Hi, the trials team needs a full-body suit of rigid armour shells that people can wear and move in. They want to see how a man fits, squats, reaches and gets in and out before anybody commits to real armour, so this one doesn't have to stop a bullet. It's passive: the wearer moves it himself. It comes with a wheeled donning gantry that holds the empty suit up at shoulder height. Helmet, gloves and boots are somebody else's job. We'd build five sets a year.

Size it for a man of 1.8 m, give or take 5 cm, with a waist of 70 to 105 cm. He has to bend his trunk 45° forward, 25° back and 15° to each side, and twist it 25° each way. Hips need 95°, knees 115° and elbows 110°. Arms go 125° up in front and 80° out to the side. He'll kneel on it. Expect 40 N m pushed against the end of any trunk movement, and 100 N m at a knee in a deep squat. Keep the suit under 18 kg, and suit plus gantry under 85 kg. The hoist has to hold 750 N. The whole thing must roll through our workshop door, which is 1.2 m wide and 2.5 m high. It's used indoors and gets sweaty.

He carries a personal radio with a 5 V supply, and must be able to talk and press a few keys on the chest and on one forearm. One helper should get him in and out without tools. We're a prototype workshop for plastics and light metal. The biggest rigid plastic piece we can make in one go is about half a chest, and we have no production tooling.

# The design

**What the wearer does to the suit**

No axis has a motor, so every joint must follow the body without fighting it. The suit's weight is small: I budget 5.5 kg for the cuirass, 1.2 for the loose plates, 1.1 for spine and belt, 2.6 for two arms and 4.4 for two legs, 14.8 kg in all. The hard loads come from the wearer running a joint to its end: 40 N m in the trunk and 100 N m at the knee.

**A spine that has to change length**

The spine lies about 102 mm behind the wearer's own backbone. When he bends 50°, it must draw out by 2 × 102 × sin 25° = 86 mm. A spine of fixed length would carry the cuirass on the hips, but would also drag it down by that much. With no spine at all, belt and legs could not hang from the cuirass for donning. So a slider floats in a guide behind the shoulders, and the cuirass rests on the wearer's shoulders.

Travel is 140 mm, which makes the distance from shoulder to belt 598 to 458 mm. A 1.8 m man stands at 486. An index plunger locks the slider in steps of 14 mm for donning, and is parked in use.

The slider is 40 × 10 mm 6061-T6, running between four 625 bearings on an acetal liner. At 40 N m it sees 40,000 / (33.9 × 10² / 6) = 71 MPa across a lock hole, against a yield of 276.

Below it, three pivots give side bend, twist and forward bend. Each is an 8 mm shoulder screw in a preloaded plastic bush, with an acetal thrust washer against tilt. A 6 mm hardened dowel in a curved slot ends the range. At 13 mm radius, 40 N m put 3.1 kN on the dowel. It reaches 6 mm into the slot, which makes 3,100 / (6 × 6) = 86 MPa on the slot's wall. The slotted lower vertebra is the weakest piece, at an estimated 175 MPa.

**Hips behind, knees outside**

A hinge beside the hip would be in the way of the hanging arm, so each leg hangs from the rear of the belt: a fork on a cross pin for flexion, and a lap pivot for spreading. That puts the pin behind the real hip. If it lies 95 mm behind, a thigh raised 109° asks for up to 2 × 95 × sin 54.5° = 155 mm of extra length. A fixed strap would stop the thigh, and an elastic one would pull harder the further it went. A constant-force webbing reel with 180 mm of travel pays out at a steady 30 N, against a leg weight of 2.2 × 9.81 = 22 N. A rest with four places, 10 mm apart, sets the knee's height.

The knee has bars on its outer side only, because inner ones would stand between the knees. On the trunk's 13 mm radius, 100 N m would load the dowel with 7.7 kN. I move it out to 25 mm, which gives 4 kN and 111 MPa on the 6 mm shin bar. That bar, 24 mm wide, bends at 175 MPa across a screw hole.

**Arms on webbing**

A metal shoulder joint needs two axes that cross inside the wearer. An arm weighs only 13 N, so a 25 mm strap bends for abduction, and a lap pivot under the shoulder shell gives flexion. Straps also serve arm rotation and the elbow.

**Twenty-four shell shapes for five suits a year**

Moulded laminate would be lighter, but needs a mould for each of 24 shapes. Powder-printed PA12 needs none. Walls are 8 mm on the cuirass, 7 on the thighs below a 12 mm rim, and 6 on the other limb shells. Chest and back exceed the printer's room, so each is split down the middle, lapped by 14 mm, pegged and bonded. Screws that end in a shell go into heat-set inserts.

Most flat metal pieces are laser cut from 6061-T6; the thickest, and those with working faces in several planes, are milled. The yoke and other bent pieces are 5052, which takes the bend. The rubber chest panel and silicone keys are pressed in simple moulds. Webbing and foam are cut from roll and sheet.

**Getting in without tools**

Stepping in from above would need a much higher hoist. Instead, the front of the cuirass comes off. It hangs on two curved tongues, each pinned by a plunger whose knob stands over an arm opening. The helper draws both, undoes the side straps and two cord buckles, and tips the front away. Two lead couplings part by a pull. The wearer backs in. Thigh, shin and forearm shells are open down one side and close with cam buckles.

**A gantry that is open in front**

Two side frames of 40 × 80 slotted profile are joined only at the rear and the top, so the wearer can walk in. A 40 × 40 profile has one core screw at each end and could turn about it; 40 × 80 has two. The lifting rings lie between the front and rear castors, so the hanging load cannot tip the frame.

Each of two cords takes 375 N, over two pulleys to a cleat on the post. A pulley sees about √2 × 375 = 530 N, and pulleys and hooks are rated 120 kg. The yoke's arm, 44 × 6 mm, bends at 375 × 59 / 264 = 84 MPa, against 193. The height leaves about 400 mm of lift above the hanging position.

**Radio and leads**

The radio sits in the right armpit and feeds 5 V to a three-key chest unit and a four-key strip on the right forearm. Two talk switches sit on the chest; the left one's plug is free for a second radio. The forearm lead hangs in a loop under the arm, and clips take its pull.

**Order of assembly and service**

The gantry comes first. Then back, yoke and spine guide, shoulder caps, belt and hips, legs, seat plate, front and arms. Each lap pivot is shimmed as it is built, to 0.05 to 0.15 mm of end play. Straps, pads and bushes can be replaced without touching a bonded seam.

**Check against the brief**

- Height 1.75 to 1.85 m: the adjustment covers it, the fit is to be tested. It needs about 27 mm at the trunk and 25 at the thigh; the thigh has 30, and the trunk has 54 with a 50° bend still free.
- Waist 70 to 105 cm: met at the belt, 62 to 116; how the plates sit is to be tested.
- Trunk: met forward, sideways and in twist, with 50°, 20° and 30° at the stops. Leaning back is missed: the pivot allows 35°, but the slider runs out at 16°. At 25° the cuirass rides up 16 mm on a 1.8 m man, and more on a shorter one. A man of 1.75 m needs 486 − 14 − 2 × 102 × sin 12.5° = 428 mm from shoulder to belt, so the slider must grow by 30 mm, for 170 of travel, and the two vertebrae must lose as much between them, since the guide already stops 1 mm above the upper one. Whether all this clears the nape and the belt has to be worked out, and a man of 1.75 m must try it, as the sum has nothing to spare. The model that follows doesn't have this, and can't be released before the slider is put right.
- Limbs: met at the stops, with hip 105° from upright (109° from the hanging pose) and knee 128°. The straps allow elbow 125° and arms 90° out; the shoulder pivot allows 140° up. Arms must be 20° out to pass the trunk. At the lowest knee setting 30 mm of the reel's travel are already out, and the 150 left end the hip at 2 × arcsin(150 / 190) = 104° from hanging, or 100° from upright. That rests on the assumed 95 mm, so the pin's distance must be measured on the tallest wearer before release, or a longer reel chosen. Comfort is to be tested.
- 40 N m in the trunk: the slider and dowels bear it by calculation; the lower vertebra, the plastic bushes, the printed guide, the yoke and the belt plate are to be tested.
- 100 N m at the knee: the bars bear it by calculation. The bush sees 4,000 / (8 × 7.5) = 67 MPa, which is a lot for a polymer, so the knee has a metal-backed one of the same size. That gives up the drag, and the empty shin swings freely. The shin shell's 6 mm screw seats see 100 / 0.078 = 1.28 kN each. Under a bare M5 screw that would be 43 MPa, which is close to what PA12 bears. Each screw therefore runs in a 10 mm sleeve, turned from stainless steel and flanged because the screw heads are only 9.5 mm wide, which brings the seats down to 1,280 / (10 × 6) = 21 MPa. The thigh shell's seats are 10 mm deep and take bare screws: 100 / 0.07 = 1.43 kN each, or 1,430 / (5 × 10) = 29 MPa. Bush and seats are to be tested; if the thigh's seats creep, they need sleeves too.
- Kneeling: a 20 mm cushion passes the weight to the knee. To be tested.
- Suit under 18 kg, total under 85 kg: 15 and 72 kg by estimate; to be weighed.
- Hoist 750 N: yoke, pulleys and hooks bear it by calculation; the whole hoist is to be proof loaded.
- Door: met, 2.21 m high and about 0.94 m wide with the castors turned outward.
- Five-volt supply: met, as the two key boards draw 2 × 5 = 10 mA of the radio's 500. Chest and forearm keys: their places are drawn, but the boards are still blanks, and need their circuit and software before release. To talk, he plugs his own headset into a talk switch.
- One helper, no tools: to be tested. The knee's height is set beforehand, with a hex key.
- Sweat: the shells are painted and the aluminium is anodised. Blackened screws may rust, so the suit's outer ones are stainless, with their washers and lock nuts; only the hard shoulder screws are blackened, and get grease on their heads. The steel dowels, shims and lifting rings can rust as well, and must be greased or changed for stainless ones. To be tested.

Two more weak spots come from my own choices. The shoulder's stop dowel is bonded into PA12, so I don't rate it for the trunk's 40 N m. What it does bear must be worked out before anyone wears the suit; if that is too little, it needs a metal seat. And the plastic bushes only steady hanging limbs, so a limb raised high sinks back unless the wearer holds it.

design.py (build123d, millimetres) builds the pieces and their assembly, and ends with product, the parts list, where each made piece names the folder of its shop programs. Its other words: bodies: what moves as one, the first standing still; joins: how the copies of a body hold; joints: a tree, each at 0 in the pose drawn; stops: copies that meet at the end of a range; cables: drawn only; order: each copy with the way it comes from, and how far; show: about six seconds of the product at work; bends: pressed aside as the other moves; carries: the load of its use; yearly: how many are made in a year; spec: the ratings, loads, sizes and flows of such a product. Part 1 of 4:

FILE: design.py
"""Passive armour suit, hanging in its donning gantry. The wearer's left is +x; left pieces are drawn, right ones mirrored."""
import math
from collections import defaultdict
from contextlib import contextmanager
from functools import cache

from build123d import *


BELOW = (Align.CENTER, Align.CENTER, Align.MAX)
ABOVE = (Align.CENTER, Align.CENTER, Align.MIN)
FAR = 400  # reach of a trimming cut


def frame(origin, z=(0, 0, 1), x=(1, 0, 0)):
    return Location(Plane(origin, x_dir=x, z_dir=z))


def around(angle, radius, z):
    """A place on a limb, facing out: 0 degrees is its front, 90 its outer side."""
    return Rot(0, 0, angle) * Pos(0, -radius, z) * Rot(90, 0, 0)


def path_end(path, thick):
    """Where a band's underside ends. A leg is a length, or (inside radius, angle); a positive angle turns up."""
    place = Location()
    for leg in path:
        if isinstance(leg, tuple):
            centre = leg[0] + thick if leg[1] > 0 else -leg[0]
            place = place * Pos(0, 0, centre) * Rot(0, -leg[1], 0) * Pos(0, 0, -centre)
        else:
            place = place * Pos(leg, 0, 0)
    return place


def eyelets(strap):
    """The holes of a band (path, width, thickness, holes); a negative distance counts back from its end. A wide band has them in pairs."""
    path, width, thick, holes = strap
    return [(path_end(path, thick) if at < 0 else Location()) * Pos(at, y, 0) for at in holes for y in hole_rows(width)]


def strap_start(strap):
    """Where a strap begins, seen from its buckle: its first two legs are the tail that is pulled."""
    return Pos(-BUCKLE_L / 2, 0, BUCKLE_BASE) * path_end(strap[0][:2], strap[2]).inverse()


def hole_rows(width):
    return (-width / 4, width / 4) if width == WIDE_WEB else (0,)


# ---- Ranges of the wearer's joints, from the hanging pose
SIDE_BEND, TWIST, FORWARD_BEND = (-20, 20), (-30, 30), (-35, 50)  # the rear stop lies beyond the 30 degrees that a man leans back
SHOULDER_ABDUCTION, SHOULDER_FLEXION, ARM_ROTATION, ELBOW_FLEXION = (0, 90), (-40, 140), (-45, 45), (0, 125)
HIP_FLEXION, HIP_ABDUCTION, HIP_ROTATION = (-20, 109), (-15, 35), (-25, 25)
KNEE_FLEXION = (-5, 128)
ABDOMEN_SWING, SEAT_SWING = (-10, 15), (-40, 5)
SPINE_TRAVEL, SPINE_STEP = (0, 140), 14  # it hangs drawn out for donning; shoulder to belt is 598 less the travel
SPINE_WORN = 8 * SPINE_STEP  # for a wearer of 1.8 m who stands upright

# ---- Fastenings; screws without a lock nut are set with thread lock
CLEAR = {4: 4.5, 5: 5.5, 6: 6.6, 8: 9}
PITCH = {4: 0.7, 5: 0.8, 6: 1, 8: 1.25, 12: 1.75}
INSERT_L = {4: 6, 5: 8, 6: 10}
WASHER = {4: (4.3, 9, 0.8), 5: (5.3, 10, 1), 8: (8.4, 16, 1.6)}
BUTTON_HEAD, CAP_HEAD = {4: (7.6, 2.2, 2.5), 5: (9.5, 2.75, 3), 6: (10.5, 3.3, 4), 8: (14, 4.4, 5)}, {5: (8.5, 5, 4), 8: (13, 8, 6)}  # across, high, key
LOCK_NUT, FLUSH_HEAD = {4: (7, 3.2, 5)}, 2.25  # a countersink is so many times its thread
WEB_W, WIDE_WEB, WEB_T, FOAM_T, CUSHION_T = 25, 38, 2, 10, 20
BUCKLE_L, BUCKLE_SIDES, BUCKLE_H, BUCKLE_BASE, BUCKLE_SCREW = 34, 6, 11, 3, Pos(-10, 0, 0)
BUCKLE_W = WEB_W + BUCKLE_SIDES
TURNED_OVER = Pos(0, 0, WEB_T) * Rot(180, 0, 0)  # a strap's other face
RUNG_R, RUNG_PITCH, LADDER = 2, 9, (35, BUCKLE_W, 7)  # double ladder lock
WRAP = ((RUNG_R, -210), 6, (3, 30))  # a strap's way round a rung, until it lies on itself

# ---- Lap pivot: a shoulder screw in a flanged bush, a thrust washer that takes the tilt, and a dowel in a curved slot
PIVOT_D, PIVOT_M, PIVOT_THREAD, BUSH_D, BUSH_FLANGE, BUSH_T = 8, 6, 11, 10, 15, 1
PIN_UNDER, BUSH_GRIP = 0.04, 0.04  # the preloaded bush is tight on its pin: its drag steadies the empty suit, and the wearer overcomes it
LAP_T, THRUST_T, EYE_R, END_PLAY, LEAD_IN = 6, 1, 20, 0.1, 0.5
# Plate, washer and pilot stray by up to 0.7 together. Each pivot is gauged as it is built, and its shim is made up of rings
# 0.1 to 1 thick, to leave 0.05 to 0.15 of end play with the shoulder seated; the mean pack is drawn as one ring
SHIM_D, SHIM_T = 14, 1
PIVOT_OVER = 6  # a shoulder is so much longer than its member is thick
PIVOT_SINK = PIVOT_OVER - THRUST_T - BUSH_T - SHIM_T - END_PLAY  # the shoulder is sunk in a pilot, which keeps the shear off the thread
STOP_D, STOP_L, STOP_R, STOP_PLAY, STOP_FIT = 6, 20, 13, 0.3, 0.03  # hardened; rated 40 N m
STOP_SEAT, STOP_HOLE = STOP_D - STOP_FIT, STOP_L - THRUST_T - LAP_T  # the dowel is pressed to the hole's floor, or flush with the far face

# ---- The large shells are turned so that they stand in the printer's room
BREAST_TURN, PLATE_TURN, PAULDRON_TURN = Rot(19, 0, 0), Rot(0, 0, 45), Rot(0, 0, 45) * Rot(0, 20, 0)
ABDOMEN_TURN = PLATE_TURN * Rot(2.5, 0, 0)

# ---- Cuirass, about the axis of the breast's barrel
TORSO = Pos(0, 0, 1288)
BREAST_R, CROWN_R, CUIRASS_WALL, BARREL_HALF = 248, 420, 8, 215
FLANK_ROWS = (  # z; front, middle and rear of the side's arc
    (-195, (140, -190), (200, -112), (208, 20)), (-95, (116, -226), (192, -140), (224, 20)), (-5, (108, -246), (183, -158), (218, 20)),
    (95, (136, -252), (178, -158), (198, 20)), (255, (172, -258), (180, -140), (184, 20)))
BREAST_EDGE = ((0, 7), (66, 0), (132, -25))  # arch of the lower edge, x and z
NECK = ((0, -152), (60, -142), (103, -112), (116, -60), (114, 0), (100, 62), (58, 100), (0, 110))
WING_OUTLINE = ((-250, -12), (-222, -25), (-168, -94), (-112, -168), (-74, -164), (-46, -142), (-44, -72), (-90, -40), (-128, 20), (-136, 85), (-118, 140), (-250, 140))
WING_SEAT = frame((172, -186, -4), (0.8, -0.6, 0), (0.6, 0.8, 0)) * Rot(0, 0, -22)
WING_PAD, WING_PAD_H = ((-32, -2), (-20, -26), (12, -29), (12, 29), (-22, 28)), 12
BAR_PITCH, BAR_T, DIMPLE = 38, 4, (7, 1.5)
BAR_SCREWS = [WING_SEAT * Pos(0, s * BAR_PITCH / 2, 0) for s in (-1, 1)]
BACK_R, BACK_HALF, BACK_DROP = 140, 184, 96
BACK_AXIS = BREAST_R - BACK_R
BACK_OUTLINE = ((-20, -62), (40, -62), (100, -BACK_DROP), (BACK_HALF, -BACK_DROP), (BACK_HALF, 300), (-20, 300))
BACK_RIB = ((52, -46), (128, -30), (150, 90), (70, 112))  # raised shoulder blade
ABDOMEN_ROWS = ((-325, -100, 72), (-230, -152, 72), (-140, -190, 72), (-55, -208, 70), (45, -212, 66))  # z, y of the middle, curve
ABDOMEN_LAP = 21  # of the plate behind the crown of the arch
ABDOMEN_TOP = BREAST_EDGE[0][1] + ABDOMEN_LAP
ABDOMEN_OUTLINE = ((0, -305), (72, -299), (123, -135), (124, -60), (107, ABDOMEN_TOP))
KIDNEY_ROWS = ((-245, -143, 31), (-130, -140, 38), (-40, -123, 29))
KIDNEY_LOW = -202  # it ends above sacrum and belt plate at every length and bend of the spine
KIDNEY_OUTLINE = ((0, KIDNEY_LOW), (118, KIDNEY_LOW + 2), (122, -120), (110, -50))
SKIRT, SKIRT_AT, SKIRT_HOLES = (214, 270), frame((0, 145, KIDNEY_LOW + 34), (0, 1, 0), (0, 0, -1)), ((14, -60), (14, 0), (14, 60))  # mesh over the small of the back
SEAM_LAP, SEAM_T, GLUE_GAP, PEG = 14, 3, 0.1, (16, 4, 8)  # each left half laps under its right one, and pegs into it
BREAST_PEGS, BACK_PEGS = (8, 46), (-45, 90)  # angles on the breast, heights on the back
WING_LAP, WING_LAP_T, WING_SCREWS = 38, 4, ((112, 9), (138, 27))  # a flange of the wing is bonded and screwed under the breast
DISH_HALF, PLATE_WALL = 140, 6
ABDOMEN_BOLT = frame((108, -143.5, -152), (0.62, -0.74, -0.26), (0.74, 0.62, 0))


def chest(x, angle, lift=0):
    """A place on the breast, facing out: x across, angle up from the level."""
    return Rot(90 - angle, 0, 0) * Pos(0, 0, BREAST_R - CROWN_R) * Rot(0, math.degrees(math.asin(x / CROWN_R)), 0) * Pos(0, 0, CROWN_R + lift)


# ---- Chest panel, drawn along its middle normal
PANEL_TILT, PANEL_T, CELL_H, CELL_PITCH, CELL_REACH = 30, 3, 1.2, 24, 6
PANEL = Rot(90 - PANEL_TILT, 0, 0)
PANEL_LOW, PANEL_SIDE = ((0, -103), (64, -107), (123, -116)), ((148, -50), (163, 20), (161, 88))
PANEL_TOP = ((106, 110), (60, 93), (0, 84))
PEBBLE = ((2, 0), (4.4, -4.2), (9.5, -4.8), (12.5, 0), (9.5, 4.8), (4.4, 4.2))  # three of them ring each point of the lattice
GRAIN, GRAIN_PITCH, GRAIN_H = 3.2, 8, 0.8  # the finer cells of arm and knee

# ---- Electronics
SEAT_LIFT = 2
UNIT = chest(0, 38, SEAT_LIFT)
UNIT_OUTLINE = ((-47, -12), (-40, -20), (42, -20), (58, -9), (58, 5), (44, 20), (-43, 20), (-47, 14))
UNIT_SEAT, UNIT_RING, UNIT_DOME = (92, 40), (2, 1.2), 2  # the ring round the middle button: wide and high
UNIT_BOOT, BOOT_PITCH = (10, 9, 8, 7), 3.5  # the ribs of the boot that the lead leaves by
UNIT_H, UNIT_FACE, UNIT_ROOM, UNIT_BLOCK, UNIT_SCREWS = 20, 3, (84, 30), (50, 16, 15), ((-19, -27), (19, -27))
UNIT_BOARD, UNIT_BOARD_HOLES, UNIT_KEYS, UNIT_KEY, UNIT_BUTTON = (82, 28), ((-37.5, 0), (37.5, 0)), (-22, 0, 22), (64, 18), 22
KEY_WEB, KEY_ROOM, KEY_PROUD, KEY_GAP, BOARD_T, BOARD_PILOT = 1, 4.5, 1.5, 0.4, 1.6, 1.8
UNIT_MAT, STRIP_MAT, KEY_RIM, BOARD_HOLE = (68, 26), (66, 15), 1.5, 2.4
SWITCH_H, PLUNGER_GAP = 2.5, 0.2  # tact switch PTS810
UNIT_SOCKET, STRIP_SOCKET = (26, -5), (26, 3.4)
LEAD_D, LEAD_SLIT, UNIT_LEAD, STRIP_LEAD = 3, 2.4, (-4, 7), (6.5, 3)  # y and z where a lead leaves its case
STRIP_SIZE, STRIP_FACE, STRIP_ROOM, STRIP_SCREWS = (108, 24, 14), 2, (82, 18), ((-48, 0), (48, 0))
STRIP_BOARD, STRIP_BOARD_HOLES, STRIP_KEYS, STRIP_KEY = (80, 16), ((-36.5, 0), (36.5, 0)), (-24, -8, 8, 24), (11, 10)
STRIP_SEAM = 42
CASE_GRIP = 10  # of the screws that hold both cases down
TALK = chest(65, 21, SEAT_LIFT)
TALK_SIZE, TALK_SCREWS, TALK_TAP, TALK_BUTTON, TALK_TRAVEL = (22, 60, 24), ((0, -20), (0, 20)), 8, 17, 1.5
RADIO = frame((-168, 86, -46), (0, -1, 0))
RADIO_SIZE, RADIO_SCREWS, RADIO_GRIP = (32, 108, 64), ((0, 2), (0, 32)), 14
RADIO_SOCKETS, RADIO_PLUG = [frame((0, RADIO_SIZE[1] / 2, z), (0, 1, 0)) for z in (10, 24, 38)], (10, 22, 8, 6)  # plug: across, high, thread, its length
JACK = (7.1, 25)  # headset socket U-92 in the top of each talk switch
# Both leads to the front part in the right arm opening; one coupling is turned round, so that they can't be crossed
COUPLING, COUPLING_NOSE = (12, 26), (8, 8)  # across and long
COUPLINGS = [frame((-160, -78, 1312), (0, -1, 0)), frame((-158, -78, 1288), (0, 1, 0.5))]
# P-clips take the pull of the leads
P_CLIP_D = 3  # diameter of the cable or bundle that it holds
P_CLIP_W = 10  # width of the band
P_CLIP_T = 1.2  # thickness of the band
P_CLIP_BEND = 1  # inner radius of the upper leg's bend
P_CLIP_HOLE = 4.4  # screw hole
P_CLIP_HX = 9.5  # from the cable's axis to the screw
P_CLIP_END = 14.5  # from the cable's axis to the legs' end

# ---- Yoke, shoulder caps and lifting rings
SPINE_Z, YOKE_Y, YOKE_TOP, YOKE_ARM, YOKE_TIP = 1050, 88, 186, (124, 168), 2
RING_X, RING_Y, RING_WIRE, RING_R, RING_RISE = 156, 26, 5, 17, 11
YOKE_BEND, YOKE_CHAMFER = (9, 45), 38
YOKE_SETBACK = (YOKE_BEND[0] + LAP_T) * math.tan(math.radians(YOKE_BEND[1] / 2))
YOKE_LOW = -142
YOKE_PATH = (YOKE_TOP - YOKE_CHAMFER - YOKE_SETBACK - YOKE_LOW, YOKE_BEND, YOKE_CHAMFER * math.sqrt(2) - 2 * YOKE_SETBACK, YOKE_BEND, YOKE_Y - YOKE_TIP - YOKE_CHAMFER - YOKE_SETBACK)
YOKE = frame((0, YOKE_Y, YOKE_LOW), (0, -1, 0), (0, 0, 1))
YOKE_OUTLINE = ((50, -76), (50, YOKE_LOW), (74, YOKE_LOW), (74, -42), (YOKE_ARM[1], 55), (YOKE_ARM[1], FAR), (YOKE_ARM[0], FAR), (YOKE_ARM[0], 110), (100, 88))
YOKE_WINDOW = ((48, 4), (76, 4), (124, 54), (48, 54))
YOKE_SCREWS, KIDNEY_SCREWS = ((70, 72), (60, -22)), ((62, -70), (62, -130))
GUIDE_Z, GUIDE_L, GUIDE_W, GUIDE_CAP, GUIDE_PLAY = -27, 90, 80, 11.5, 0.25  # a channel holds the spine's slider behind the yoke, between four rollers
SLIDER_T, SLIDER_W, SLIDER_EAR, LINER_T = 10, 2 * EYE_R, 10, 2
SLIDER_OVER = 0.5  # its raw plate may be so much thicker, and still floats
GUIDE_H = SLIDER_T + SLIDER_OVER + 2 * GUIDE_PLAY
GUIDE_STOP = 6  # the guide's upper end is so much longer, since it catches the belt if that is let fall
GUIDE_FOOT = 5  # and its lower end, on which the cuirass stands when the wearer leans back
ROLLER, ROLLER_PLAY, ROLLER_PITCH = (5, 16, 5), 0.15, 68  # ball bearing 625
INDEX_D, INDEX_PITCH, INDEX_THREAD, INDEX_PIN, INDEX_TRAVEL, INDEX_HEX, INDEX_KNOB = 12, 1.5, 20, 6, 6, (14, 7), (25, 24)  # index plunger; drawn and turned, its pin stays back
INDEX_NUT, INDEX_HOLE, INDEX_PLAY = (18, 6), 6.1, 0.4
# A plunger holds the belt at the wearer's height for donning. In use it is parked, and the slider floats: the spine lies behind
# his own, and draws out by 86 as he bends 50 degrees
LOCK_Z, LOCK_BOSS, LOCK_WINDOW = 0, 26, 60
CAP_T, CAP_BLEND, CAP_OUTLINE = 10, 2, ((115, 50), (176, 50), (182, 10), (182, -48), (167, -98), (151, -117), (127, -103), (117, -62))
CLIP, CLIP_SIZE, CLIP_SCREWS = Pos(RING_X, RING_Y, 231), (20, 36, 9), ((0, -11), (0, 11))
CLIP_GROOVE = (RING_WIRE + 0.6, RING_WIRE)
ARM_Y, CAP_SLOPE = -14, 21.5
CAP_SEAT = Pos(168, ARM_Y, 223.5) * Rot(0, CAP_SLOPE, 0)
ANCHOR_T, ANCHOR_SCREW, ANCHOR, ANCHOR_MIDDLE = 2, Pos(-36, 0, 0), (66, 36), Pos(-16, 0, 0)
TAIL_SLOT, TAIL_SLOT_AT = (4, WEB_W + 1), Pos(-20, 0, 0)  # the shoulder strap's tail goes down inside the cuirass
# The front swings in under the caps on two curved tongues, and a plunger pins each in the back. Their knobs stand outside, over
# the arm openings, where the wearer or a helper reaches them. With these drawn, and the side straps and the abdomen cords
# unbuckled, the front tips forward and comes away; its hook tapes and the couplings of its leads part by a pull
LATCH_X, LATCH_R, LATCH_W, LATCH_HOLE = 149, 199, 16, 6.3  # outer face of a tongue, and its radius about the breast's axis
LATCH_NOSE, LATCH_PIN, LATCH_SCREWS = 9, math.degrees(math.asin(RING_Y / LATCH_R)), (-12, -21)  # angles back from the top
LATCH_PLAY, LATCH_SIDE_PLAY, LATCH_WALL, LATCH_RIB, LATCH_SCOOP = 0.3, 0.5, 6, (11, (-80, -32)), 19
FRONT_TURN, FRONT_WAY = 13, Vector(0, -1, -1)

# ---- Straps of the trunk: path, width, thickness, holes
BACK_BUCKLE = Pos(151, 114.5, -76) * Rot(0, 0, -21) * frame((0, 0, 0), (0, 1, 0))
SIDE_STRAP = ((30, (420, -7), 52, (22, -69), 168), WEB_W, WEB_T, (-12,))
SIDE_ANCHOR = BACK_BUCKLE * strap_start(SIDE_STRAP) * eyelets(SIDE_STRAP)[0] * TURNED_OVER
# Each waist strap and its tail are threaded through the two ends of a ladder lock. The tail's hook tape holds on the closed
# belt, so that the strap draws the wing down
WAIST_STRAP, WAIST = ((128, (50, 20), 10, *WRAP, 70), WEB_W, WEB_T, (12,)), frame((191, -54, -108), (0, 1, 0), (0.07, 0, -1))
STRAP_TAIL = ((20, (20, 15), 40, *WRAP, 30), WEB_W, WEB_T, ())
WING_STRAP = ((50, (40, 25), 26, *WRAP, 28, (20, -25), 14), WEB_W, WEB_T, (11,))  # kit is strapped to the free end of its lock
WING_STRAP_START = BAR_SCREWS[0] * Rot(0, 0, -38) * Pos(-WING_STRAP[3][0], 0, BAR_T)
FLAP, FLAP_HOLES = (104, 80), ((12, -28), (12, 28), (92, -28), (92, 28))  # carries the abdomen plate, and the seat plate; it folds, so that either rides up on a thigh
ABDOMEN_FLAP = frame((0, -200, ABDOMEN_TOP - 28), (0, 1, 0), (0, 0, 1))
ABDOMEN_STRAP, ABDOMEN_STRAP_START = ((30, (70, 90), 90), WIDE_WEB, WEB_T, (12,)), frame((2, -114, -255), (0, 1, 0))  # their hook tape holds on the wearer's vest
CHEST_PAD, CHEST_PAD_ANGLE = ((2, (CROWN_R - CUIRASS_WALL - FOAM_T, 32), 2), 64, FOAM_T, ()), 40
BACK_PAD = ((45, -246), (45, -55), (118, -55), (118, 95), (45, 95), (45, 174))  # over the shoulder blades, and the backbone from the nape to the waist
SHOULDER_PAD = (64, 48)
# A cord on each flank draws the abdomen plate toward the kidney plate, and parts at a side-release buckle
FLANK_CORD, CORD_BUCKLE_AT = 4, frame((138, -30, 1082), (1, 0, 0), (0, -1, 0.25))
CORD_STRAP = 15  # width of the strap
CORD_W = 20.5  # width
CORD_H = 7  # thickness
CORD_L = 35  # length, closed
CORD_SOCKET = 22.5  # length of the socket
CORD_SLOT = 2.8  # length of a strap slot
CORD_BAR = 2.3  # width of a strap bar
CORD_WALL = 1.2  # wall over the prongs
CORD_RING = 4  # length of the socket's closed mouth
ABDOMEN_EYE, KIDNEY_EYE = Pos(0, 0, -13) * Rot(0, 90, 0), frame((104, 130, KIDNEY_LOW + 20), (0, 1, 0))

# ---- Arm, about the higher of its two hangings
SHOULDER_TAIL, SHOULDER_DROP, LET_OUT = 90, 36, 26
SHOULDER_STRAP, LONG_SHOULDER_STRAP = (((SHOULDER_TAIL - out, (2, -90), BUCKLE_L + 2, (4, CAP_SLOPE - 90), SHOULDER_DROP + out), WEB_W, WEB_T, (-11,)) for out in (0, LET_OUT))
SHOULDER_BUCKLE = TORSO * CAP_SEAT * Pos(0, 0, ANCHOR_T)
SHOULDER_EYELET = SHOULDER_BUCKLE * strap_start(SHOULDER_STRAP) * eyelets(SHOULDER_STRAP)[0]
LOWERED = Pos(0, 0, -LET_OUT)
HANGER_T, HANGER_BEND, HANGER_HOLE, HANGER_DROP = 4, 5, 8, 29  # the hanger lies under the pauldron
HANGER_PATH = (22, (HANGER_BEND, 90), 48, (HANGER_BEND, -90), HANGER_DROP + EYE_R)
HANGER = SHOULDER_EYELET * Pos(-HANGER_HOLE, 0, WEB_T)
HANGER_EYE = path_end(HANGER_PATH, HANGER_T) * Pos(-EYE_R, 0, 0)
SHOULDER_PIVOT = HANGER * HANGER_EYE * Pos(0, 0, HANGER_T + THRUST_T) * Rot(180, 0, 0)
SHOULDER_Z = SHOULDER_PIVOT.position.Z
SHOULDER_FOLD = (192, ARM_Y, 1507)  # where the strap bends
PAULDRON, SHELL_WALL = Pos(202, ARM_Y, SHOULDER_Z), 6
PAULDRON_ROWS = (  # z, x of the crown, x and y of the creases, y at the rim, bulge of the side facets
    (-150, 125, 104, 62, 120, 13), (-105, 127, 103, 64, 120, 13), (-60, 123, 94, 65, 116, 12), (-17, 111, 71, 66, 107, 9),
    (23, 89, 39, 66, 94, 6), (58, 54, -5, 62, 76, 2), (88, 6, -48, 52, 57, 1))
PAULDRON_RIM, CREASE_D = -70, 1.8
PAULDRON_OUTLINE = ((10, 95), (0, 45), (-3, -82), (28, -113), (68, -134), (104, -143), (150, -145), (150, 95))
UPPER = Pos(240, 2, SHOULDER_Z) * Rot(0, -10, 0)
UPPER_ROWS = ((-285, -90, 67, -72, 72), (-200, -86, 60, -68, 68), (-120, -82, 53, -65, 65))  # z, x from and to, y from and to
UPPER_PLAN = ((-40, 52, 128, 220), 0.95)  # angles of the creases, fullness between them
UPPER_OUTLINE = ((-40, -139), (0, -155), (32, -160), (80, -161), (80, -256), (35, -240), (0, -247), (-42, -272))
BORDER, BORDER_H = 9, 1.5  # raised round the cells of arm and knee
UPPER_GRAIN = (-174, -226, -6, 44)  # z from and to, angle from and to
ARM_SEAT, ARM_GRIP, ARM_PLATE = 51, 7, (20, 3)  # a smooth plate clamps both straps inside the upper arm
ARM_STRAP, ARM_STRAP_START = ((114,), WEB_W, WEB_T, (12, -12)), frame((ARM_SEAT, 0, -73), (-1, 0, 0), (0, 0, -1))
ELBOW_STRAP, ELBOW_STRAP_START = ((92, (100, -6), 34), 20, WEB_T, (12, 37, -12)), frame((ARM_SEAT, 0, -200), (-1, 0, 0), (0, 0, -1))
ARM_BOLTS = [ARM_STRAP_START * eyelets(ARM_STRAP)[1], *(ELBOW_STRAP_START * hole for hole in eyelets(ELBOW_STRAP)[:2])]
ARM_BUCKLE = around(192, 68, -200) * Rot(-2, 0, 0)  # the band closes round 375 of girth as drawn, and lets out to 430
ARM_BAND = ((8, (48, -52), BUCKLE_L + 2, (48, -78), 23, (30, -34), 44, (14, -38), 18), WEB_W, WEB_T, (-10,))
ARM_NOTCH = (-36, (-220, -188))  # where the band passes the edge
ELBOW = UPPER * Pos(0, -6, -292)
FOREARM = Pos(287, 1, 1106) * Rot(0, -16, 0)
FOREARM_ROWS = ((-275, -56, 56, -52, 56), (-170, -66, 67, -62, 70), (-70, -72, 75, -66, 82), (35, -71, 75, -64, 84))
FOREARM_PLAN = ((-60, -12, 40, 125, 235), 0.965)
FOREARM_SIDE = ((-90, -94), (-54, -88), (-28, -52), (-16, 4), (22, 4), (50, 22), (100, 22), (100, -250), (0, -260), (-30, -243), (-90, -238))
FOREARM_INNER_CUT = ((-100, -76), (-54, -64), (-46, -8), (16, 24), (16, 60), (-100, 60))
WRIST_SCALLOP = (around(34, 0, -272), 48)  # over the back of the hand
WRIST_STRAP = ((14, (56, -60), BUCKLE_L + 2, (20, -52), 34), WEB_W, WEB_T, (-11,))
FOREARM_BUCKLE, FOREARM_GAP = around(-110, 64, -185) * Rot(4, 0, 0), (-76, 20)  # angle and width of the gap that the strap draws in
FOREARM_STUD = around(78, 68, -140) * Rot(4, 0, 0)
LIMB_PAD, FOREARM_PAD_SEAT = ((2, (66, 64), 2), 100, FOAM_T, ()), around(180, 72, -80) * Rot(6, 1, 0)
STRIP = frame((12, -61, -162), (0.16, -0.98, -0.07), (0, -0.07, 0.98))
STRIP_CLIP = Pos(STRIP_SIZE[0] / 2 + 7, STRIP_LEAD[0] - P_CLIP_HX, 0) * Rot(0, 0, -90)
ARM_CLIP = around(170, 66, -227) * Rot(-3, 0, 90)

# ---- Spine
VERTEBRA, VERTEBRA_FOOT, SPINE_Y, BEND_Z = 52, 22, 102, 935
VERTEBRA_T, BLIND_TAP = STOP_HOLE, 16
TWIST_Z = SPINE_Z - VERTEBRA
LOWER_LEG_X, LOWER_T, LOWER_ROOT = 14, SLIDER_T, 2  # the lower vertebra is an angle: its leg's inner face, its walls, and the radius between them
SACRUM_HALF, SACRUM_T, SACRUM_SCREWS = LOWER_LEG_X - THRUST_T, 12, (864, 884)

# ---- Belt, seat plate and hips
BELT_Z, BELT_Y, BELT_PLATE_T, BELT_HALF = 860, 96, 6, 185
BELT = ((46, (120, 14), 2 * BELT_HALF, (24, 72), 46), 70, 5, ())
BELT_START = frame((-BELT_HALF, BELT_Y, BELT_Z), (0, -1, 0)) * path_end(BELT[0][:2], BELT[2]).inverse()
BELT_HOLES = [(x, z) for x in (-95, 95) for z in (-18, 18)]  # beyond these the belt leaves its plate, and wraps the hips
BELT_BUCKLE, BELT_LATCH, BELT_WEB, BELT_SEWN, BELT_FOLD = (30, 58, 14), (18, 36, 4), 1.2, 45, 85
BELT_BAR, BELT_BAR_R = 9, 2
BELT_BAR_Z = -BELT_WEB - BELT_BAR_R
# A strap is sewn to each end of the belt, and runs round the bar of its half of the buckle. Its spare length lies folded behind
# the belt; let out, the two close any girth from 620 to 1160
BELT_STRAP = ((BELT_SEWN + BELT_BAR, (BELT_BAR_R, -180), BELT_FOLD + 12, (2, 180), BELT_FOLD, (2, -180), BELT_FOLD, (2, 180), BELT_FOLD), 50, BELT_WEB, ())
LUMBAR_OUTLINE = ((22, -65), (40, -54), (72, -40), (72, 18), (42, 24), (24, 40))
SEAT = Pos(0, 0, 788)
SEAT_ROWS, SEAT_RIM = ((-230, -142, 36), (-110, -138, 38), (10, -118, 34)), 12
SEAT_OUTLINE = ((0, -222), (62, -212), (88, -145), (96, -80), (86, 0))
SEAT_SEAM, SEAT_BAND, CORD_END = (5, 1.5), (24, (-170, -50)), (9, 20)  # a seam in the rim: from the edge, and wide; a band down the middle; the cords' end caps
SEAT_FLAP = frame((0, BELT_Y + BELT_PLATE_T, 744), (0, 1, 0), (0, 0, 1))
HIP, HIP_TILT = Pos(142, 82, 786), Rot(4, 0, 0)  # the empty legs hang a little back
BRACKET_Y, BRACKET_Z, BRACKET_PITCH, RINGED_D, RINGED_T, RINGED_CUP = 8, 27, 72, 23, 4, (17, 2)
LUG_R, LUG_W, LUG_NECK, LUG_TAP = 20, 16.6, 17, 11.5
LUG_LEDGE, LUG_TOP, LUG_SCREWS = BRACKET_Z - RINGED_D / 2, BRACKET_Z + RINGED_D / 2, (BRACKET_Z - 5.5, BRACKET_Z + 5.5)
FORK_GAP, FORK_CHEEK, FORK_THROAT, FORK_BRIDGE, FORK_L, FORK_R = 19, 11, 24, 34, 68, 16
FORK_HALF, TAIL_W, TAIL_T = FORK_GAP / 2 + FORK_CHEEK, 22, STOP_HOLE
TONGUE_OUTLINE, TONGUE_SCREWS = ((0, 13), (22, 13), (26, 16), (34, 16), (58, 7)), (36, 48)  # down from its pivot, and half its width
HANG = HIP * HIP_TILT
ABDUCTION_PIVOT = frame((0, FORK_R - TAIL_T, -FORK_L), (0, -1, 0), (0, 0, -1))  # on the fork
TONGUE_BACK = FORK_R - TAIL_T - THRUST_T

# ---- Leg, about the knee
LEG_IN, LEG_DROP, LANE_Y, LANE_RIB = 21, 436, 90, (48, 106, 6)  # the hanger lies in the rear wall: a lane inside it, and a rib outside, wide, back and bevelled
LEG = HANG * Pos(-LEG_IN, TONGUE_BACK - LANE_Y, -LEG_DROP)
# The leg hangs from the tongue on webbing that doesn't stretch. A spring reel in the rear wall winds it in with 30 N, half as much
# again as the leg weighs, and so holds a rest in the shell up against a dog on the tongue. The rest's four places set the height
# of the knee. As the wearer's hip turns ahead of the hanger's pins, the reel pays out up to 160 at the same pull
HIP_STRAP_TOP, REEL_Z, REEL_COILS = LEG_DROP - FORK_L - EYE_R - 3, 244, [12.5 - 0.7 * k for k in range(7)]  # radii of the half turns on its spool
HIP_STRAP = ((HIP_STRAP_TOP - REEL_Z, *((radius, 180) for radius in REEL_COILS)), WEB_W, BELT_WEB, tuple(at - EYE_R - 3 for at in TONGUE_SCREWS))
HIP_STRAP_START, REEL = (frame((LEG_IN, y, z), (0, 1, 0), (0, 0, -1)) for y, z in ((LANE_Y, HIP_STRAP_TOP), (LANE_RIB[1], REEL_Z)))
REEL_D, REEL_W, REEL_WALL, REEL_FOOT, REEL_SCREWS = 34, 38, 2, (62, 20, 3), ((-25, 0), (25, 0))
DOG_L, DOG_W, REST, REST_SCREWS, REST_PLACES = 31, 14, (14, 36, 8), ((0, -10), (0, 10)), (-20, -10, 0, 10)
TONGUE_POCKET, FORK_NOTCH = (REST[1] + 1, 100, 283), (52, HIP_STRAP_TOP - 1 - max(REST_PLACES))  # wide, back, down to; wide, down to
REST_SEAT = frame((LEG_IN, TONGUE_POCKET[1], LEG_DROP - FORK_L - TONGUE_SCREWS[0] - DOG_L + (DOG_W - REST[0]) / 2), (0, -1, 0), (0, 0, -1))
REST_GRIP = LANE_RIB[1] - TONGUE_POCKET[1]
STRUT, STRUT_START = ((20, (84, 72), 20), 22, 4, (10, -10)), frame((-14, LANE_Y - 1, 286), (0, -1, 0))  # a hoop on the wall, which keeps the strap in its lane
THIGH_WALL, THIGH_RIM, RIM_SHIFT, RIM_FROM, RIM_LAP = 7, 12, (10, -18), -32, 12
THIGH_ROWS = ((15, -86, 93, -86, 82), (120, -97, 103, -92, 92), (240, -106, 109, -95, 100), (385, -103, 102, -90, 101))
THIGH_PLAN, THIGH_BEAD = ((-55, 26, 105, 170, 245), 0.965), (0.54, 0.95)
THIGH_TOP = ((130, 368), (25, 368), (-44, 310), (-76, 208), (-120, 208))
THIGH_BOTTOM = ((-120, 22), (18, 30), (82, 162), (130, 162))
THIGH_FRONT_CUT = ((12, 225), (-24, 102), (-24, 0), (-58, 0), (-58, 128), (-70, 160), (-98, 208), (-130, 215), (-130, 420), (12, 420))  # the shell is open down its inner front
THIGH_REAR_CUT = ((-130, 215), (-42, 240), (-20, 356), (0, 376), (0, 420), (-130, 420))
THIGH_BUCKLE = around(-62, 96, 128) * Rot(0, 2, -14)
THIGH_STRAP = ((20, (76, -48), BUCKLE_L + 2, (60, -58), 60), WIDE_WEB, WEB_T, (-12,))
THIGH_PAD, THIGH_PAD_SEAT = ((2, (113, 34), 2), 100, FOAM_T, ()), around(133, 92.5, 215) * Rot(2.5, 4.5, 0)
KNEE_Y, KNEE_X, THIGH_BAR_T, KNEE_PAD = 10, 70, 15, (70, 16)  # the bars lie inside the outer walls, and a pad covers their pivot
KNEE_EYE_R, KNEE_STOP_R, KNEE_STOP = 32, 25, 180  # a squat's 100 N m put 4 kN on the dowel
SHIN_SLEEVE = (10, 14, 1)  # across, and its flange across and thick; a bare M5 screw would press too hard on the shell's printed seat
THIGH_BAR_SCREWS, THIGH_BAR_SEAT, SHIN_BAR_SCREWS, SHIN_BAR_SEAT, KNEE_BAR_W = (62, 132), 95, (-62, -140), 75, 24
SHIN_ROWS = ((-280, -82, 68, -62, 72), (-200, -84, 73, -66, 80), (-110, -84, 78, -70, 86), (-20, -80, 80, -70, 80))
SHIN_PLAN, SHIN_BEAD = ((-50, 24, 100, 180, 255), 0.965), (0.56, 0.93)
SHIN_SIDE = ((-100, -272), (20, -264), (100, -256), (100, -200), (60, -200), (48, -150), (18, -42), (-15, -42), (-50, -76), (-100, -76))  # cut low behind: at the knee's stop about 25 stay open for hamstring and calf
SHIN_BUCKLES = [around(-4, radius, z) * Rot(2, 2, 180) for radius, z in ((65, -186), (63, -238))]
SHIN_GAP = (-38, 40)  # it springs open, and goes on from the side above the ankle
SHIN_STRAP = ((30, (40, -52), BUCKLE_L + 2, (40, -44), 34), WEB_W, WEB_T, (-11,))
SHIN_PAD_SEAT = around(70, 61, -206) * Rot(3.5, -7, 0)
KNEE_ROWS = ((-178, -84, 88, -80, 84), (-110, -92, 108, -94, 92), (-35, -96, 118, -99, 96), (36, -88, 106, -88, 90))
KNEE_PLAN, KNEE_RIDGE = ((-40, 24, 105, 210), 0.955), 24
KNEE_OUTLINE = ((2, -168), (46, -160), (84, -92), (88, 14), (0, 10), (-52, 6), (-56, -92), (-32, -158))  # seen along the ridge
KNEE_FIELDS = (((8, -158), (42, -153), (78, -90), (80, -6), (8, -10)), ((-2, -158), (-2, -10), (-47, -10), (-50, -90), (-28, -151)))
KNEE_GRAIN = ((-18, -146, 30, 74), (-18, -146, -4, 18))
# The cap stands on two ribs, with two screws in each. Above them a cushion takes a kneeling man's weight straight to his knee
KNEE_RIBS, KNEE_RIB, KNEE_PITCH, KNEE_GRIP = [around(angle, radius, -116) * Rot(2, 0, 0) for angle, radius in ((6, 72), (44, 74))], (20, 78), 56, 8
KNEE_SCREWS = [rib * Pos(0, s * KNEE_PITCH / 2, 0) for rib in KNEE_RIBS for s in (1, -1)]
KNEE_CUSHION, KNEE_CUSHION_SEAT = ((2, (68, 76), 2), 72, CUSHION_T, ()), around(28, 95, -37) * Rot(-1, -9, 0)

# ---- Gantry
PROFILE, PROFILE_R, CORE_D, END_TAP = (80, 40), 4, 6.8, 22
CORE_X = PROFILE[1] / 2
SLOT_LIP, SLOT_DEEP = 4.5, 12.2  # T-slot 8 of the 40 series
SLOT = ((4, 1), (4, -SLOT_LIP), (10.5, -SLOT_LIP), (10.5, -7.5), (5.5, -SLOT_DEEP))
HOLLOW, FACE_LINES = ((7, 17), (7, 11.5), (12.5, 6), (12.5, -6), (7, -11.5), (7, -17)), (-12, -8, 8, 12)
GANTRY_X, GANTRY_FRONT, GANTRY_REAR, POST_Y, GANTRY_H = 357, -380, 580, 458, 2200
CASTOR_D, CASTOR_W, CASTOR_H, CASTOR_TRAIL, CASTOR_HEAD, CASTOR_HUB, CASTOR_STEM = 125, 32, 155, 40, 50, 36, (12, 25)
BLOCK, BLOCK_GRIP, BLOCK_SCREWS, CASTOR_Y = (80, 100, 26), 15, ((-CORE_X, -35), (CORE_X, 35)), (-300, 530)
BASE_Z, TOP_Z = CASTOR_H + BLOCK[2] + CORE_X, GANTRY_H - CORE_X
LEG_L, ARM_L = GANTRY_REAR - GANTRY_FRONT, POST_Y + CORE_X - GANTRY_FRONT
POST_L, CROSS_L = TOP_Z - BASE_Z - PROFILE[1], 2 * GANTRY_X - PROFILE[0]
NUB_L, NUB_FLOOR, PIVOT_OFF, BRACE_RUN, BOOM_RUN = 25, 10, 46, 455, 724
BRACE_L, BOOM_L = (run * math.sqrt(2) - 2 * NUB_L for run in (BRACE_RUN, BOOM_RUN))
GUSSET_T, GUSSET_R, END_T, HEAD_ROOM = 6, 14, 4, 14
GUSSET_HOLES, TIE_HOLES, END_HOLES = ((-CORE_X, 0), (CORE_X, 0), (0, PIVOT_OFF)), ((0, 0), (0, PIVOT_OFF)), ((-CORE_X, 0), (CORE_X, 0))
CLEAT_Z, LEG_CLEAT_Y, CLEAT_L, CLEAT_H, CLEAT_FOOT, CLEAT_SCREWS = 1205, -106, 110, 28, 10, ((-14, 0), (14, 0))

# ---- Hoist
EYES, EYE_DROP, EYE_BORE, EYE_WIRE = ((160, 4), (62, 425)), 18, 20, 8  # x and y of the eye bolts
CROSS_Y, BEAM_Y = 505, (EYES[0][1] + CORE_X, EYES[1][1] - CORE_X)
CORD_D, SHEAVE_R, PULLEY_REACH, PULLEY_WIRE = 4, 15, 42, 4
SHACKLE_L, SHACKLE_WIRE = 60, 6  # between the insides of its two eyes
HOOK_L, HOOK_WIRE, HOOK_WIDE, HOOK_EYE, HOOK_GATE, KNOT_H = 60, 6, 30, 9, (10, 33), 22
TALK_PLUG = (84, -262, 1162)


# ================================================================ Features that several pieces share

def outline(points, radius=0):
    with BuildSketch() as sketch:
        with BuildLine():
            FilletPolyline(*points, radius=radius, close=True) if radius else Polyline(*points, close=True)
        make_face()
    face = sketch.sketch.face()
    return face if face.normal_at().Z > 0 else -face


def both_sides(points):
    """An outline from its half at +x."""
    return (*points, *((-x, y) for x, y in reversed(points) if x))


def prism(plane, face, amount=FAR, both=True):
    with BuildPart() as solid:
        with BuildSketch(plane):
            add(face)
        extrude(amount=amount, both=both, dir=plane.z_dir)
    return solid.part


def boss(place, length, width, depth):
    """A flat seat with round corners, standing back from its place."""
    with BuildPart() as solid:
        with BuildSketch(Plane(place)):
            RectangleRounded(length, width, min(length, width) / 4)
        extrude(amount=-depth)
    return solid.part


def bore(places, diameter, depth, above=0):
    """Holes in the piece that is being built."""
    with Locations(*[place * Pos(0, 0, above) for place in places]):
        Cylinder(diameter / 2, depth + above, align=BELOW, mode=Mode.SUBTRACT)


def insert_holes(places, size=4):
    bore(places, size + 1, INSERT_L[size] + 1.5)


def countersink(size):
    """For a flush screw, ISO 10642."""
    return turned(((0, 0), (0, -FLUSH_HEAD * size / 2), (FLUSH_HEAD * size / 2, 0)))


def tap_holes(places, size, depth):
    bore(places, size, depth)
    bore(places, size - PITCH[size], depth + 3 * PITCH[size])


def spread(place, points):
    return [place * Pos(*point) for point in points]


def stop_slot(span, reach=STOP_R, play=STOP_PLAY):
    """The slot in which a dowel runs between two angles."""
    spare = math.degrees(play / reach)
    with BuildSketch() as slot:
        with BuildLine():
            arc = CenterArc((0, 0), reach, span[0] + spare, span[1] - span[0] - 2 * spare)
        SlotArc(arc, STOP_D + 2 * play)
    return slot.sketch


def lead_in(places, diameter):
    """A chamfer at the mouths of holes."""
    with Locations(*places):
        Cone(diameter / 2 - LEAD_IN, diameter / 2 + LEAD_IN, 2 * LEAD_IN, align=BELOW, mode=Mode.SUBTRACT)


def far_face(place, thick):
    return place * Pos(0, 0, -thick) * Rot(180, 0, 0)


def bushed_eye(place, span, thick=LAP_T, reach=STOP_R, play=STOP_PLAY):
    """The seat of a bush, with a lead-in on each face, and the slot of a stop."""
    bore([place], BUSH_D, thick)
    lead_in([place, far_face(place, thick)], BUSH_D)
    add(prism(Plane(place), stop_slot(span, reach, play), -thick, False), mode=Mode.SUBTRACT)


def stop_place(place, angle, reach=STOP_R):
    return place * Rot(0, 0, angle) * Pos(reach, 0, 0)


def band(path, width, thick, holes):
    """A strip along x that lies on z = 0 and follows its path."""
    with BuildPart() as strip:
        with BuildSketch(Plane.XZ):
            with BuildLine():
                def side(legs, lift):
                    point = (path_end(legs, thick) * Pos(0, 0, lift)).position
                    return point.X, point.Z
                for k, leg in enumerate(path):
                    for lift in (0, thick):
                        start, end = side(path[:k], lift), side(path[:k + 1], lift)
                        if isinstance(leg, tuple):
                            ThreePointArc(start, side((*path[:k], (leg[0], leg[1] / 2)), lift), end)
                        else:
                            Line(start, end)
                for legs in ((), path):
                    Line(side(legs, 0), side(legs, thick))
            make_face()
        extrude(amount=width / 2, both=True)
        if holes:
            bore(eyelets((path, width, thick, holes)), CLEAR[4], 0, thick)
    return strip.part


@cache
def sleeve(rings, wall=0):
    """A loft through rings (z, points); every second point is a crease, with an arc to the next. With a wall: the room inside."""
    with BuildPart() as body:
        for k, (z, points) in enumerate(rings):
            (z0, below), (z1, above) = rings[max(k - 1, 0)], rings[min(k + 1, len(rings) - 1)]
            inner = []
            for i, point in enumerate(points):
                inward = (Vector(points[(i + 1) % len(points)]) - Vector(points[i - 1])).normalized().rotate(Axis.Z, 90)
                slope = (Vector(above[i]) - Vector(below[i])).dot(inward) / (z1 - z0)
                inner.append(Vector(point) + inward * wall * math.hypot(1, slope))
            past = wall / 10 * ((k == len(rings) - 1) - (k == 0))
            with BuildSketch(Plane.XY.offset(z + past)):
                with BuildLine():
                    for i in range(0, len(inner), 2):
                        ThreePointArc(inner[i], inner[i + 1], inner[(i + 2) % len(inner)])
                make_face()
        loft()
    return body.part


def ovals(rows, creases, fullness):
    """Rings of a limb."""
    turns = [(math.radians(angle), size) for first, second in zip(creases, (*creases[1:], creases[0] + 360)) for angle, size in ((first, 1), ((first + second) / 2, fullness))]
    return tuple((z, tuple(((x0 + x1 + size * math.sin(t) * (x1 - x0)) / 2, (y0 + y1 - size * math.cos(t) * (y1 - y0)) / 2) for t, size in turns)) for z, x0, x1, y0, y1 in rows)


def dishes(rows):
    """Rings whose front is a plate that is curved both ways."""
    return tuple((z, ((-DISH_HALF, y + curve), (0, y), (DISH_HALF, y + curve), (DISH_HALF + 5, 220), (DISH_HALF, 300), (0, 305), (-DISH_HALF, 300), (-DISH_HALF - 5, 220))) for z, y, curve in rows)


def wall_of(rings, wall):
    return sleeve(rings) - sleeve(rings, wall)


@cache
def barrel(radius, lift, start, end):
    """A crowned drum about x, between two angles: 0 is its rear, 90 its top, 180 its front."""
    half = BARREL_HALF - lift / 10
    rim = radius - CROWN_R + math.sqrt((CROWN_R + lift) ** 2 - half ** 2)
    with BuildPart() as drum:
        with BuildSketch(Plane.XY.rotated((start, 0, 0))):
            with BuildLine():
                ThreePointArc((-half, rim), (0, radius + lift), (half, rim))
                Polyline((half, rim), (half, 0), (-half, 0), (-half, rim))
            make_face()
        revolve(axis=Axis.X, revolution_arc=end - start)
    return drum.part


def breast_body(lift):
    return barrel(BREAST_R, lift, 70 + lift / 10, 200 - lift / 10)

@cache
def back_body(lift):
    with BuildPart() as body:
        with Locations((0, 0, BACK_AXIS)):
            add(barrel(BACK_R, lift, 0, 90))
        extrude(body.faces().sort_by(Axis.Z)[0], amount=BACK_AXIS + BACK_DROP + 20 - lift)
    return body.part


@cache
def neck_opening():
    with BuildPart() as opening:
        with BuildSketch():
            with BuildLine():
                Spline(*NECK, tangents=((1, 0), (-1, 0)))
                Polyline(NECK[-1], (-30, NECK[-1][1]), (-30, NECK[0][1]), NECK[0])
            make_face()
        extrude(amount=FAR)
    return opening.part


def grain(rings, field, taper=0):
    """Small raised cells in staggered rows on a limb's shell; the field narrows toward its foot by taper degrees."""
    top, bottom, first, last = field
    skin, places = sleeve(rings), []
    rows = round((top - bottom) / (GRAIN_PITCH * math.sqrt(3) / 2))
    for row in range(rows + 1):
        z = top + (bottom - top) * row / rows
        outward = lambda angle: max(skin.find_intersection_points(Axis((0, 0, z), Plane(around(angle, 0, z)).z_dir)), key=lambda hit: hit[0].dot(Plane(around(angle, 0, z)).z_dir))
        step = math.degrees(GRAIN_PITCH / (outward((first + last) / 2)[0] - Vector(0, 0, z)).length)
        shrink = taper * (row / rows) ** 3
        count = int((last - first - abs(shrink)) / step + 0.5 * (1 - row % 2))
        for k in range(count):
            along = step * (k + 0.3 + row % 2 / 2)
            point, normal = outward(first + along if taper >= 0 else last - along)
            places.append(frame(point, normal, normal.cross(Vector(0, 0, 1))) * Rot(0, 0, 36 * (row + 2 * k)))
    with BuildPart() as cells:
        with BuildSketch(Plane.XY.offset(-GRAIN_H)):
            RegularPolygon(GRAIN + 0.4, 5)
        extrude(amount=2 * GRAIN_H, taper=20)
    return [place * cells.part for place in places]


def buckled(wall, buckle, strap):
    """Seats for a buckle and for the far end of its strap, outside the shell that is being built."""
    start = buckle * strap_start(strap)
    end = start * path_end(strap[0], strap[2]) * Pos(strap[3][0], 0, 0)
    width = strap[1] + BUCKLE_SIDES
    add([boss(buckle, BUCKLE_L, width, 7), boss(end, 20, strap[1], 7)])
    add([boss(buckle * Pos(0, 0, 12), BUCKLE_L + 8, width + 6, 12), boss(end * Pos(0, 0, 12), 34, width + 6, 12)], mode=Mode.SUBTRACT)
    bore([buckle * BUCKLE_SCREW, *(start * hole for hole in eyelets(strap))], 5, 2 * wall)


def slit(angle, width):
    with Locations(around(angle, 0, 0)):
        Box(width, 2 * FAR, FAR, align=ABOVE, mode=Mode.SUBTRACT)


def slab(x, y, z):
    """A block between two values on each axis."""
    with BuildPart() as block:
        with Locations((x[0], y[0], z[0])):
            Box(x[1] - x[0], y[1] - y[0], z[1] - z[0], align=(Align.MIN,) * 3)
    return block.part


def crease_bead(rings, near, span=(0.01, 0.99)):
    """A fine bead along a part of the crease that passes a point."""
    return wire([sleeve(rings).edges().sort_by_distance(near)[0].trim(*span)], CREASE_D)


def bordered(rings, plane, edge, fields, both):
    """A shell within an edge, raised all round its fields."""
    shell = (sleeve(rings, -BORDER_H) - sleeve(rings, SHELL_WALL)) & prism(plane, edge, both=both)
    return shell - [prism(plane, field, both=both) - sleeve(rings) for field in fields]


def seam_lap(body):
    """The strip under a centre seam, on the inside of a body."""
    sides = ((-CUIRASS_WALL / 2, (0, SEAM_LAP)), (-CUIRASS_WALL - GLUE_GAP, (-SEAM_LAP, SEAM_LAP)))
    own, under = ((body(lift) - body(-CUIRASS_WALL - SEAM_T)) & slab(x, (-FAR, FAR), (-FAR, FAR)) for lift, x in sides)
    return own + under


def pegs(places, play=0):
    """Each lies along the seam, which is the y of its place."""
    with BuildPart() as solid:
        for place in places:
            with BuildSketch(Plane(place.position, Plane(place).y_dir, (-1, 0, 0))):
                SlotOverall(PEG[0] + 2 * play, PEG[1] + 2 * play)
            extrude(amount=PEG[2] + 4 * play)
        if not play:
            chamfer(solid.edges().group_by(Axis.X)[0], LEAD_IN)
    return solid.part


FLANK = tuple((z, ((0, -300), (front[0] / 2, -305), front, middle, rear, (rear[0] / 2, 25), (-30, 20), (-35, -140))) for z, front, middle, rear in FLANK_ROWS)
PAULDRON_RINGS = tuple((z, ((PAULDRON_RIM, -rim), ((x + PAULDRON_RIM + bulge) / 2, -(rim + y) / 2 - bulge), (x, -y), (crown, 0), (x, y), ((x + PAULDRON_RIM + bulge) / 2, (rim + y) / 2 + bulge),
                            (PAULDRON_RIM, rim), (PAULDRON_RIM - 5, 0))) for z, crown, x, y, rim, bulge in PAULDRON_ROWS)
UPPER_RINGS, FOREARM_RINGS = ovals(UPPER_ROWS, *UPPER_PLAN), ovals(FOREARM_ROWS, *FOREARM_PLAN)
THIGH_RINGS, SHIN_RINGS, KNEE_RINGS = ovals(THIGH_ROWS, *THIGH_PLAN), ovals(SHIN_ROWS, *SHIN_PLAN), ovals(KNEE_ROWS, *KNEE_PLAN)


def nested(shape, turn):
    with BuildPart() as piece:
        add(shape, rotation=tuple(turn.orientation))
    return piece.part


def mirrored(shape):
    with BuildPart() as other:
        add(shape)
        mirror(about=Plane.YZ, mode=Mode.REPLACE)
    return other.part


# ================================================================ Shells
# These are the printed shells of a fitting prototype, and stop no bullet
# The cuirass is larger than the printer's room, and is bonded from sections

def unit_footprint(grow=0):
    with BuildSketch() as sketch:
        RectangleRounded(*UNIT_SEAT, 6)
        with Locations((0, UNIT_SCREWS[0][1] + 2)):
            RectangleRounded(UNIT_BLOCK[0], UNIT_BLOCK[1] + 4, 4)
        if grow:
            offset(amount=grow)
    return sketch.sketch


def above_arch():
    with BuildPart() as zone:
        with BuildSketch(Plane.XZ):
            with BuildLine():
                ThreePointArc(*BREAST_EDGE)
                Polyline(BREAST_EDGE[-1], (FAR, BREAST_EDGE[-1][1]), (FAR, FAR), (0, FAR), BREAST_EDGE[0])
            make_face()
        extrude(amount=FAR)
    return zone.part


def latch_point(angle):
    return LATCH_R * math.sin(math.radians(angle)), LATCH_R * (math.cos(math.radians(angle)) - 1)


def latch_outline(play=0):
    with BuildSketch() as sketch:
        with BuildLine():
            arc = CenterArc((0, -LATCH_R), LATCH_R, 90 - LATCH_NOSE, LATCH_NOSE - LATCH_SCREWS[-1])
        SlotArc(arc, LATCH_W + 2 * play)
    return sketch.sketch


LATCH = frame((LATCH_X, 0, LATCH_R), (1, 0, 0), (0, 1, 0))
LATCH_SEATS = [LATCH * Pos(*latch_point(angle)) * Rot(180, 0, 0) for angle in LATCH_SCREWS]
LATCH_PLUNGER = LATCH * Pos(*latch_point(LATCH_PIN), LATCH_SIDE_PLAY + INDEX_THREAD)
LATCH_NUT = LATCH_PLUNGER * Pos(0, 0, -3 - INDEX_NUT[1]) * Rot(0, 0, -90)
WING_SEATS = [chest(*at, -CUIRASS_WALL) * Rot(180, 0, 0) for at in WING_SCREWS]
WING_CLIP = WING_SEATS[1] * Pos(0, 0, WING_LAP_T - 0.5)


@cache
def breast_half():
    with BuildPart() as breast:
        add(breast_body(0))
        add(breast_body(-CUIRASS_WALL), mode=Mode.SUBTRACT)
        add(prism(Plane(UNIT), unit_footprint(), -CUIRASS_WALL, False))
        add(boss(TALK, TALK_SIZE[0] - 2, TALK_SIZE[1] - 4, CUIRASS_WALL))
        add(boss(ABDOMEN_FLAP * Pos(*FLAP_HOLES[3]), 22, WEB_W, 40) & breast_body(-CUIRASS_WALL / 2))
        rib = slab((LATCH_X, LATCH_X + LATCH_RIB[0]), LATCH_RIB[1], (0, FAR)) & breast_body(-CUIRASS_WALL / 2)
        add(rib - Cylinder(LATCH_R - LATCH_W / 2, FAR, rotation=(0, 90, 0), mode=Mode.PRIVATE))
        add(sleeve(FLANK), mode=Mode.INTERSECT)
        add(above_arch(), mode=Mode.INTERSECT)
        add(neck_opening(), mode=Mode.SUBTRACT)
        add(boss(CAP_SEAT * TAIL_SLOT_AT * Pos(-4, 6, 0), 28, TAIL_SLOT[1] + 18, 30), mode=Mode.SUBTRACT)
        insert_holes([ABDOMEN_FLAP * Pos(*FLAP_HOLES[3]), UNIT * Pos(*UNIT_SCREWS[1]), *LATCH_SEATS])
        bore(WING_SEATS, 5, CUIRASS_WALL + 1, 1)
        bore(spread(TALK, TALK_SCREWS), CLEAR[4], 20)
        bore(spread(TALK * Pos(0, 0, -CASE_GRIP + 1), TALK_SCREWS), 10, 10)
    return breast.part


BREAST_PEG_PLACES = [chest(0, angle, -CUIRASS_WALL / 2) for angle in BREAST_PEGS]


def make_breast_left():
    with BuildPart() as breast:
        add(breast_half())
        add(seam_lap(breast_body) & slab((-FAR, FAR), (-FAR, NECK[0][1] - 2), (BREAST_EDGE[0][1] + 4, FAR)))
        add(pegs(BREAST_PEG_PLACES))
    return nested(breast.part, BREAST_TURN)


def make_breast_right():
    return nested(mirrored(breast_half()) - pegs(BREAST_PEG_PLACES, 0.15), BREAST_TURN)


@cache
def make_wing_left():
    waist_hole = WAIST * eyelets(WAIST_STRAP)[0]
    with BuildPart() as wing:
        add(wall_of(FLANK, CUIRASS_WALL))
        add(prism(Plane.YZ.offset(90), outline(WING_OUTLINE, 8), both=False), mode=Mode.INTERSECT)
        add(breast_body(70) - breast_body(-CUIRASS_WALL), mode=Mode.SUBTRACT)
        flange = (breast_body(-CUIRASS_WALL - GLUE_GAP) - breast_body(-CUIRASS_WALL - WING_LAP_T)) & slab((90, FAR), (-FAR, -150), (8, 128))
        add((flange & sleeve(FLANK, CUIRASS_WALL / 2)) - sleeve(FLANK, WING_LAP))
        bore([seat * Pos(0, 0, WING_LAP_T) for seat in WING_SEATS], CLEAR[4], WING_LAP_T + 1, 1)
        with BuildPart(mode=Mode.PRIVATE) as pad:
            with BuildSketch(Plane(WING_SEAT).offset(-WING_PAD_H)):
                add(outline(WING_PAD, 3))
                offset(amount=4)
            with BuildSketch(Plane(WING_SEAT)):
                add(outline(WING_PAD, 3))
            loft()
        add(pad.part)
        beside_pad = WING_SEAT * Pos(20, -4, 0)
        point, normal = min(sleeve(FLANK).find_intersection_points(Axis(beside_pad)), key=lambda hit: (hit[0] - beside_pad.position).length)
        bore([Location(Plane(point, z_dir=normal))], *DIMPLE, 2)
        with Locations(WING_SEAT * Pos(-14, 0, 0)):  # channel for a strap under the bar
            Box(50, WEB_W + 1, WEB_T, align=(Align.MIN, Align.CENTER, Align.MAX), mode=Mode.SUBTRACT)
        add([seat & sleeve(FLANK, 2) for seat in (boss(SIDE_ANCHOR, 22, WEB_W, 20), boss(waist_hole * Pos(0, -10, 0), 22, WEB_W + 20, 12))])
        insert_holes([*BAR_SCREWS, SIDE_ANCHOR, waist_hole])
    return wing.part


def make_wing_right():
    with BuildPart() as wing:
        add(mirrored(make_wing_left()))
        add(boss(across(WING_CLIP) * Pos(-3, 0, 2), 22, P_CLIP_W + 2, 2), mode=Mode.SUBTRACT)  # a flat seat for a P-clip
    return wing.part


def yoke_seat(x, z):
    return frame((x, YOKE_Y, z), (0, -1, 0))


def latch_socket():
    """The way of a tongue with its flared mouth, and the seats of its plunger and nut, in the back that is being built."""
    middle, wide = LATCH * Pos(0, 0, -LAP_T / 2), LAP_T + 2 * LATCH_SIDE_PLAY
    with BuildPart(mode=Mode.PRIVATE) as mouth:
        with BuildSketch(Plane((middle * Pos(YOKE_TIP, 0, 0)).position, (1, 0, 0), (0, 1, 0))):
            Rectangle(wide + 3, LATCH_W + 3)
        extrude(amount=4, taper=30)
    with BuildSketch(mode=Mode.PRIVATE) as pocket:  # open toward the yoke
        add(hexagon(INDEX_NUT[0] + INDEX_PLAY))
        Rectangle(INDEX_NUT[0], INDEX_NUT[0] + INDEX_PLAY, align=(Align.MIN, Align.CENTER))
    add([prism(Plane(middle), latch_outline(LATCH_PLAY), wide / 2), mouth.part], mode=Mode.SUBTRACT)
    add(prism(Plane(LATCH_NUT).offset(-INDEX_PLAY), pocket.sketch, INDEX_NUT[1] + INDEX_PLAY, False), mode=Mode.SUBTRACT)
    bore([LATCH_PLUNGER], INDEX_D + INDEX_PLAY, INDEX_THREAD + 1)
    bore([LATCH_PLUNGER], LATCH_SCOOP, 0, FAR)
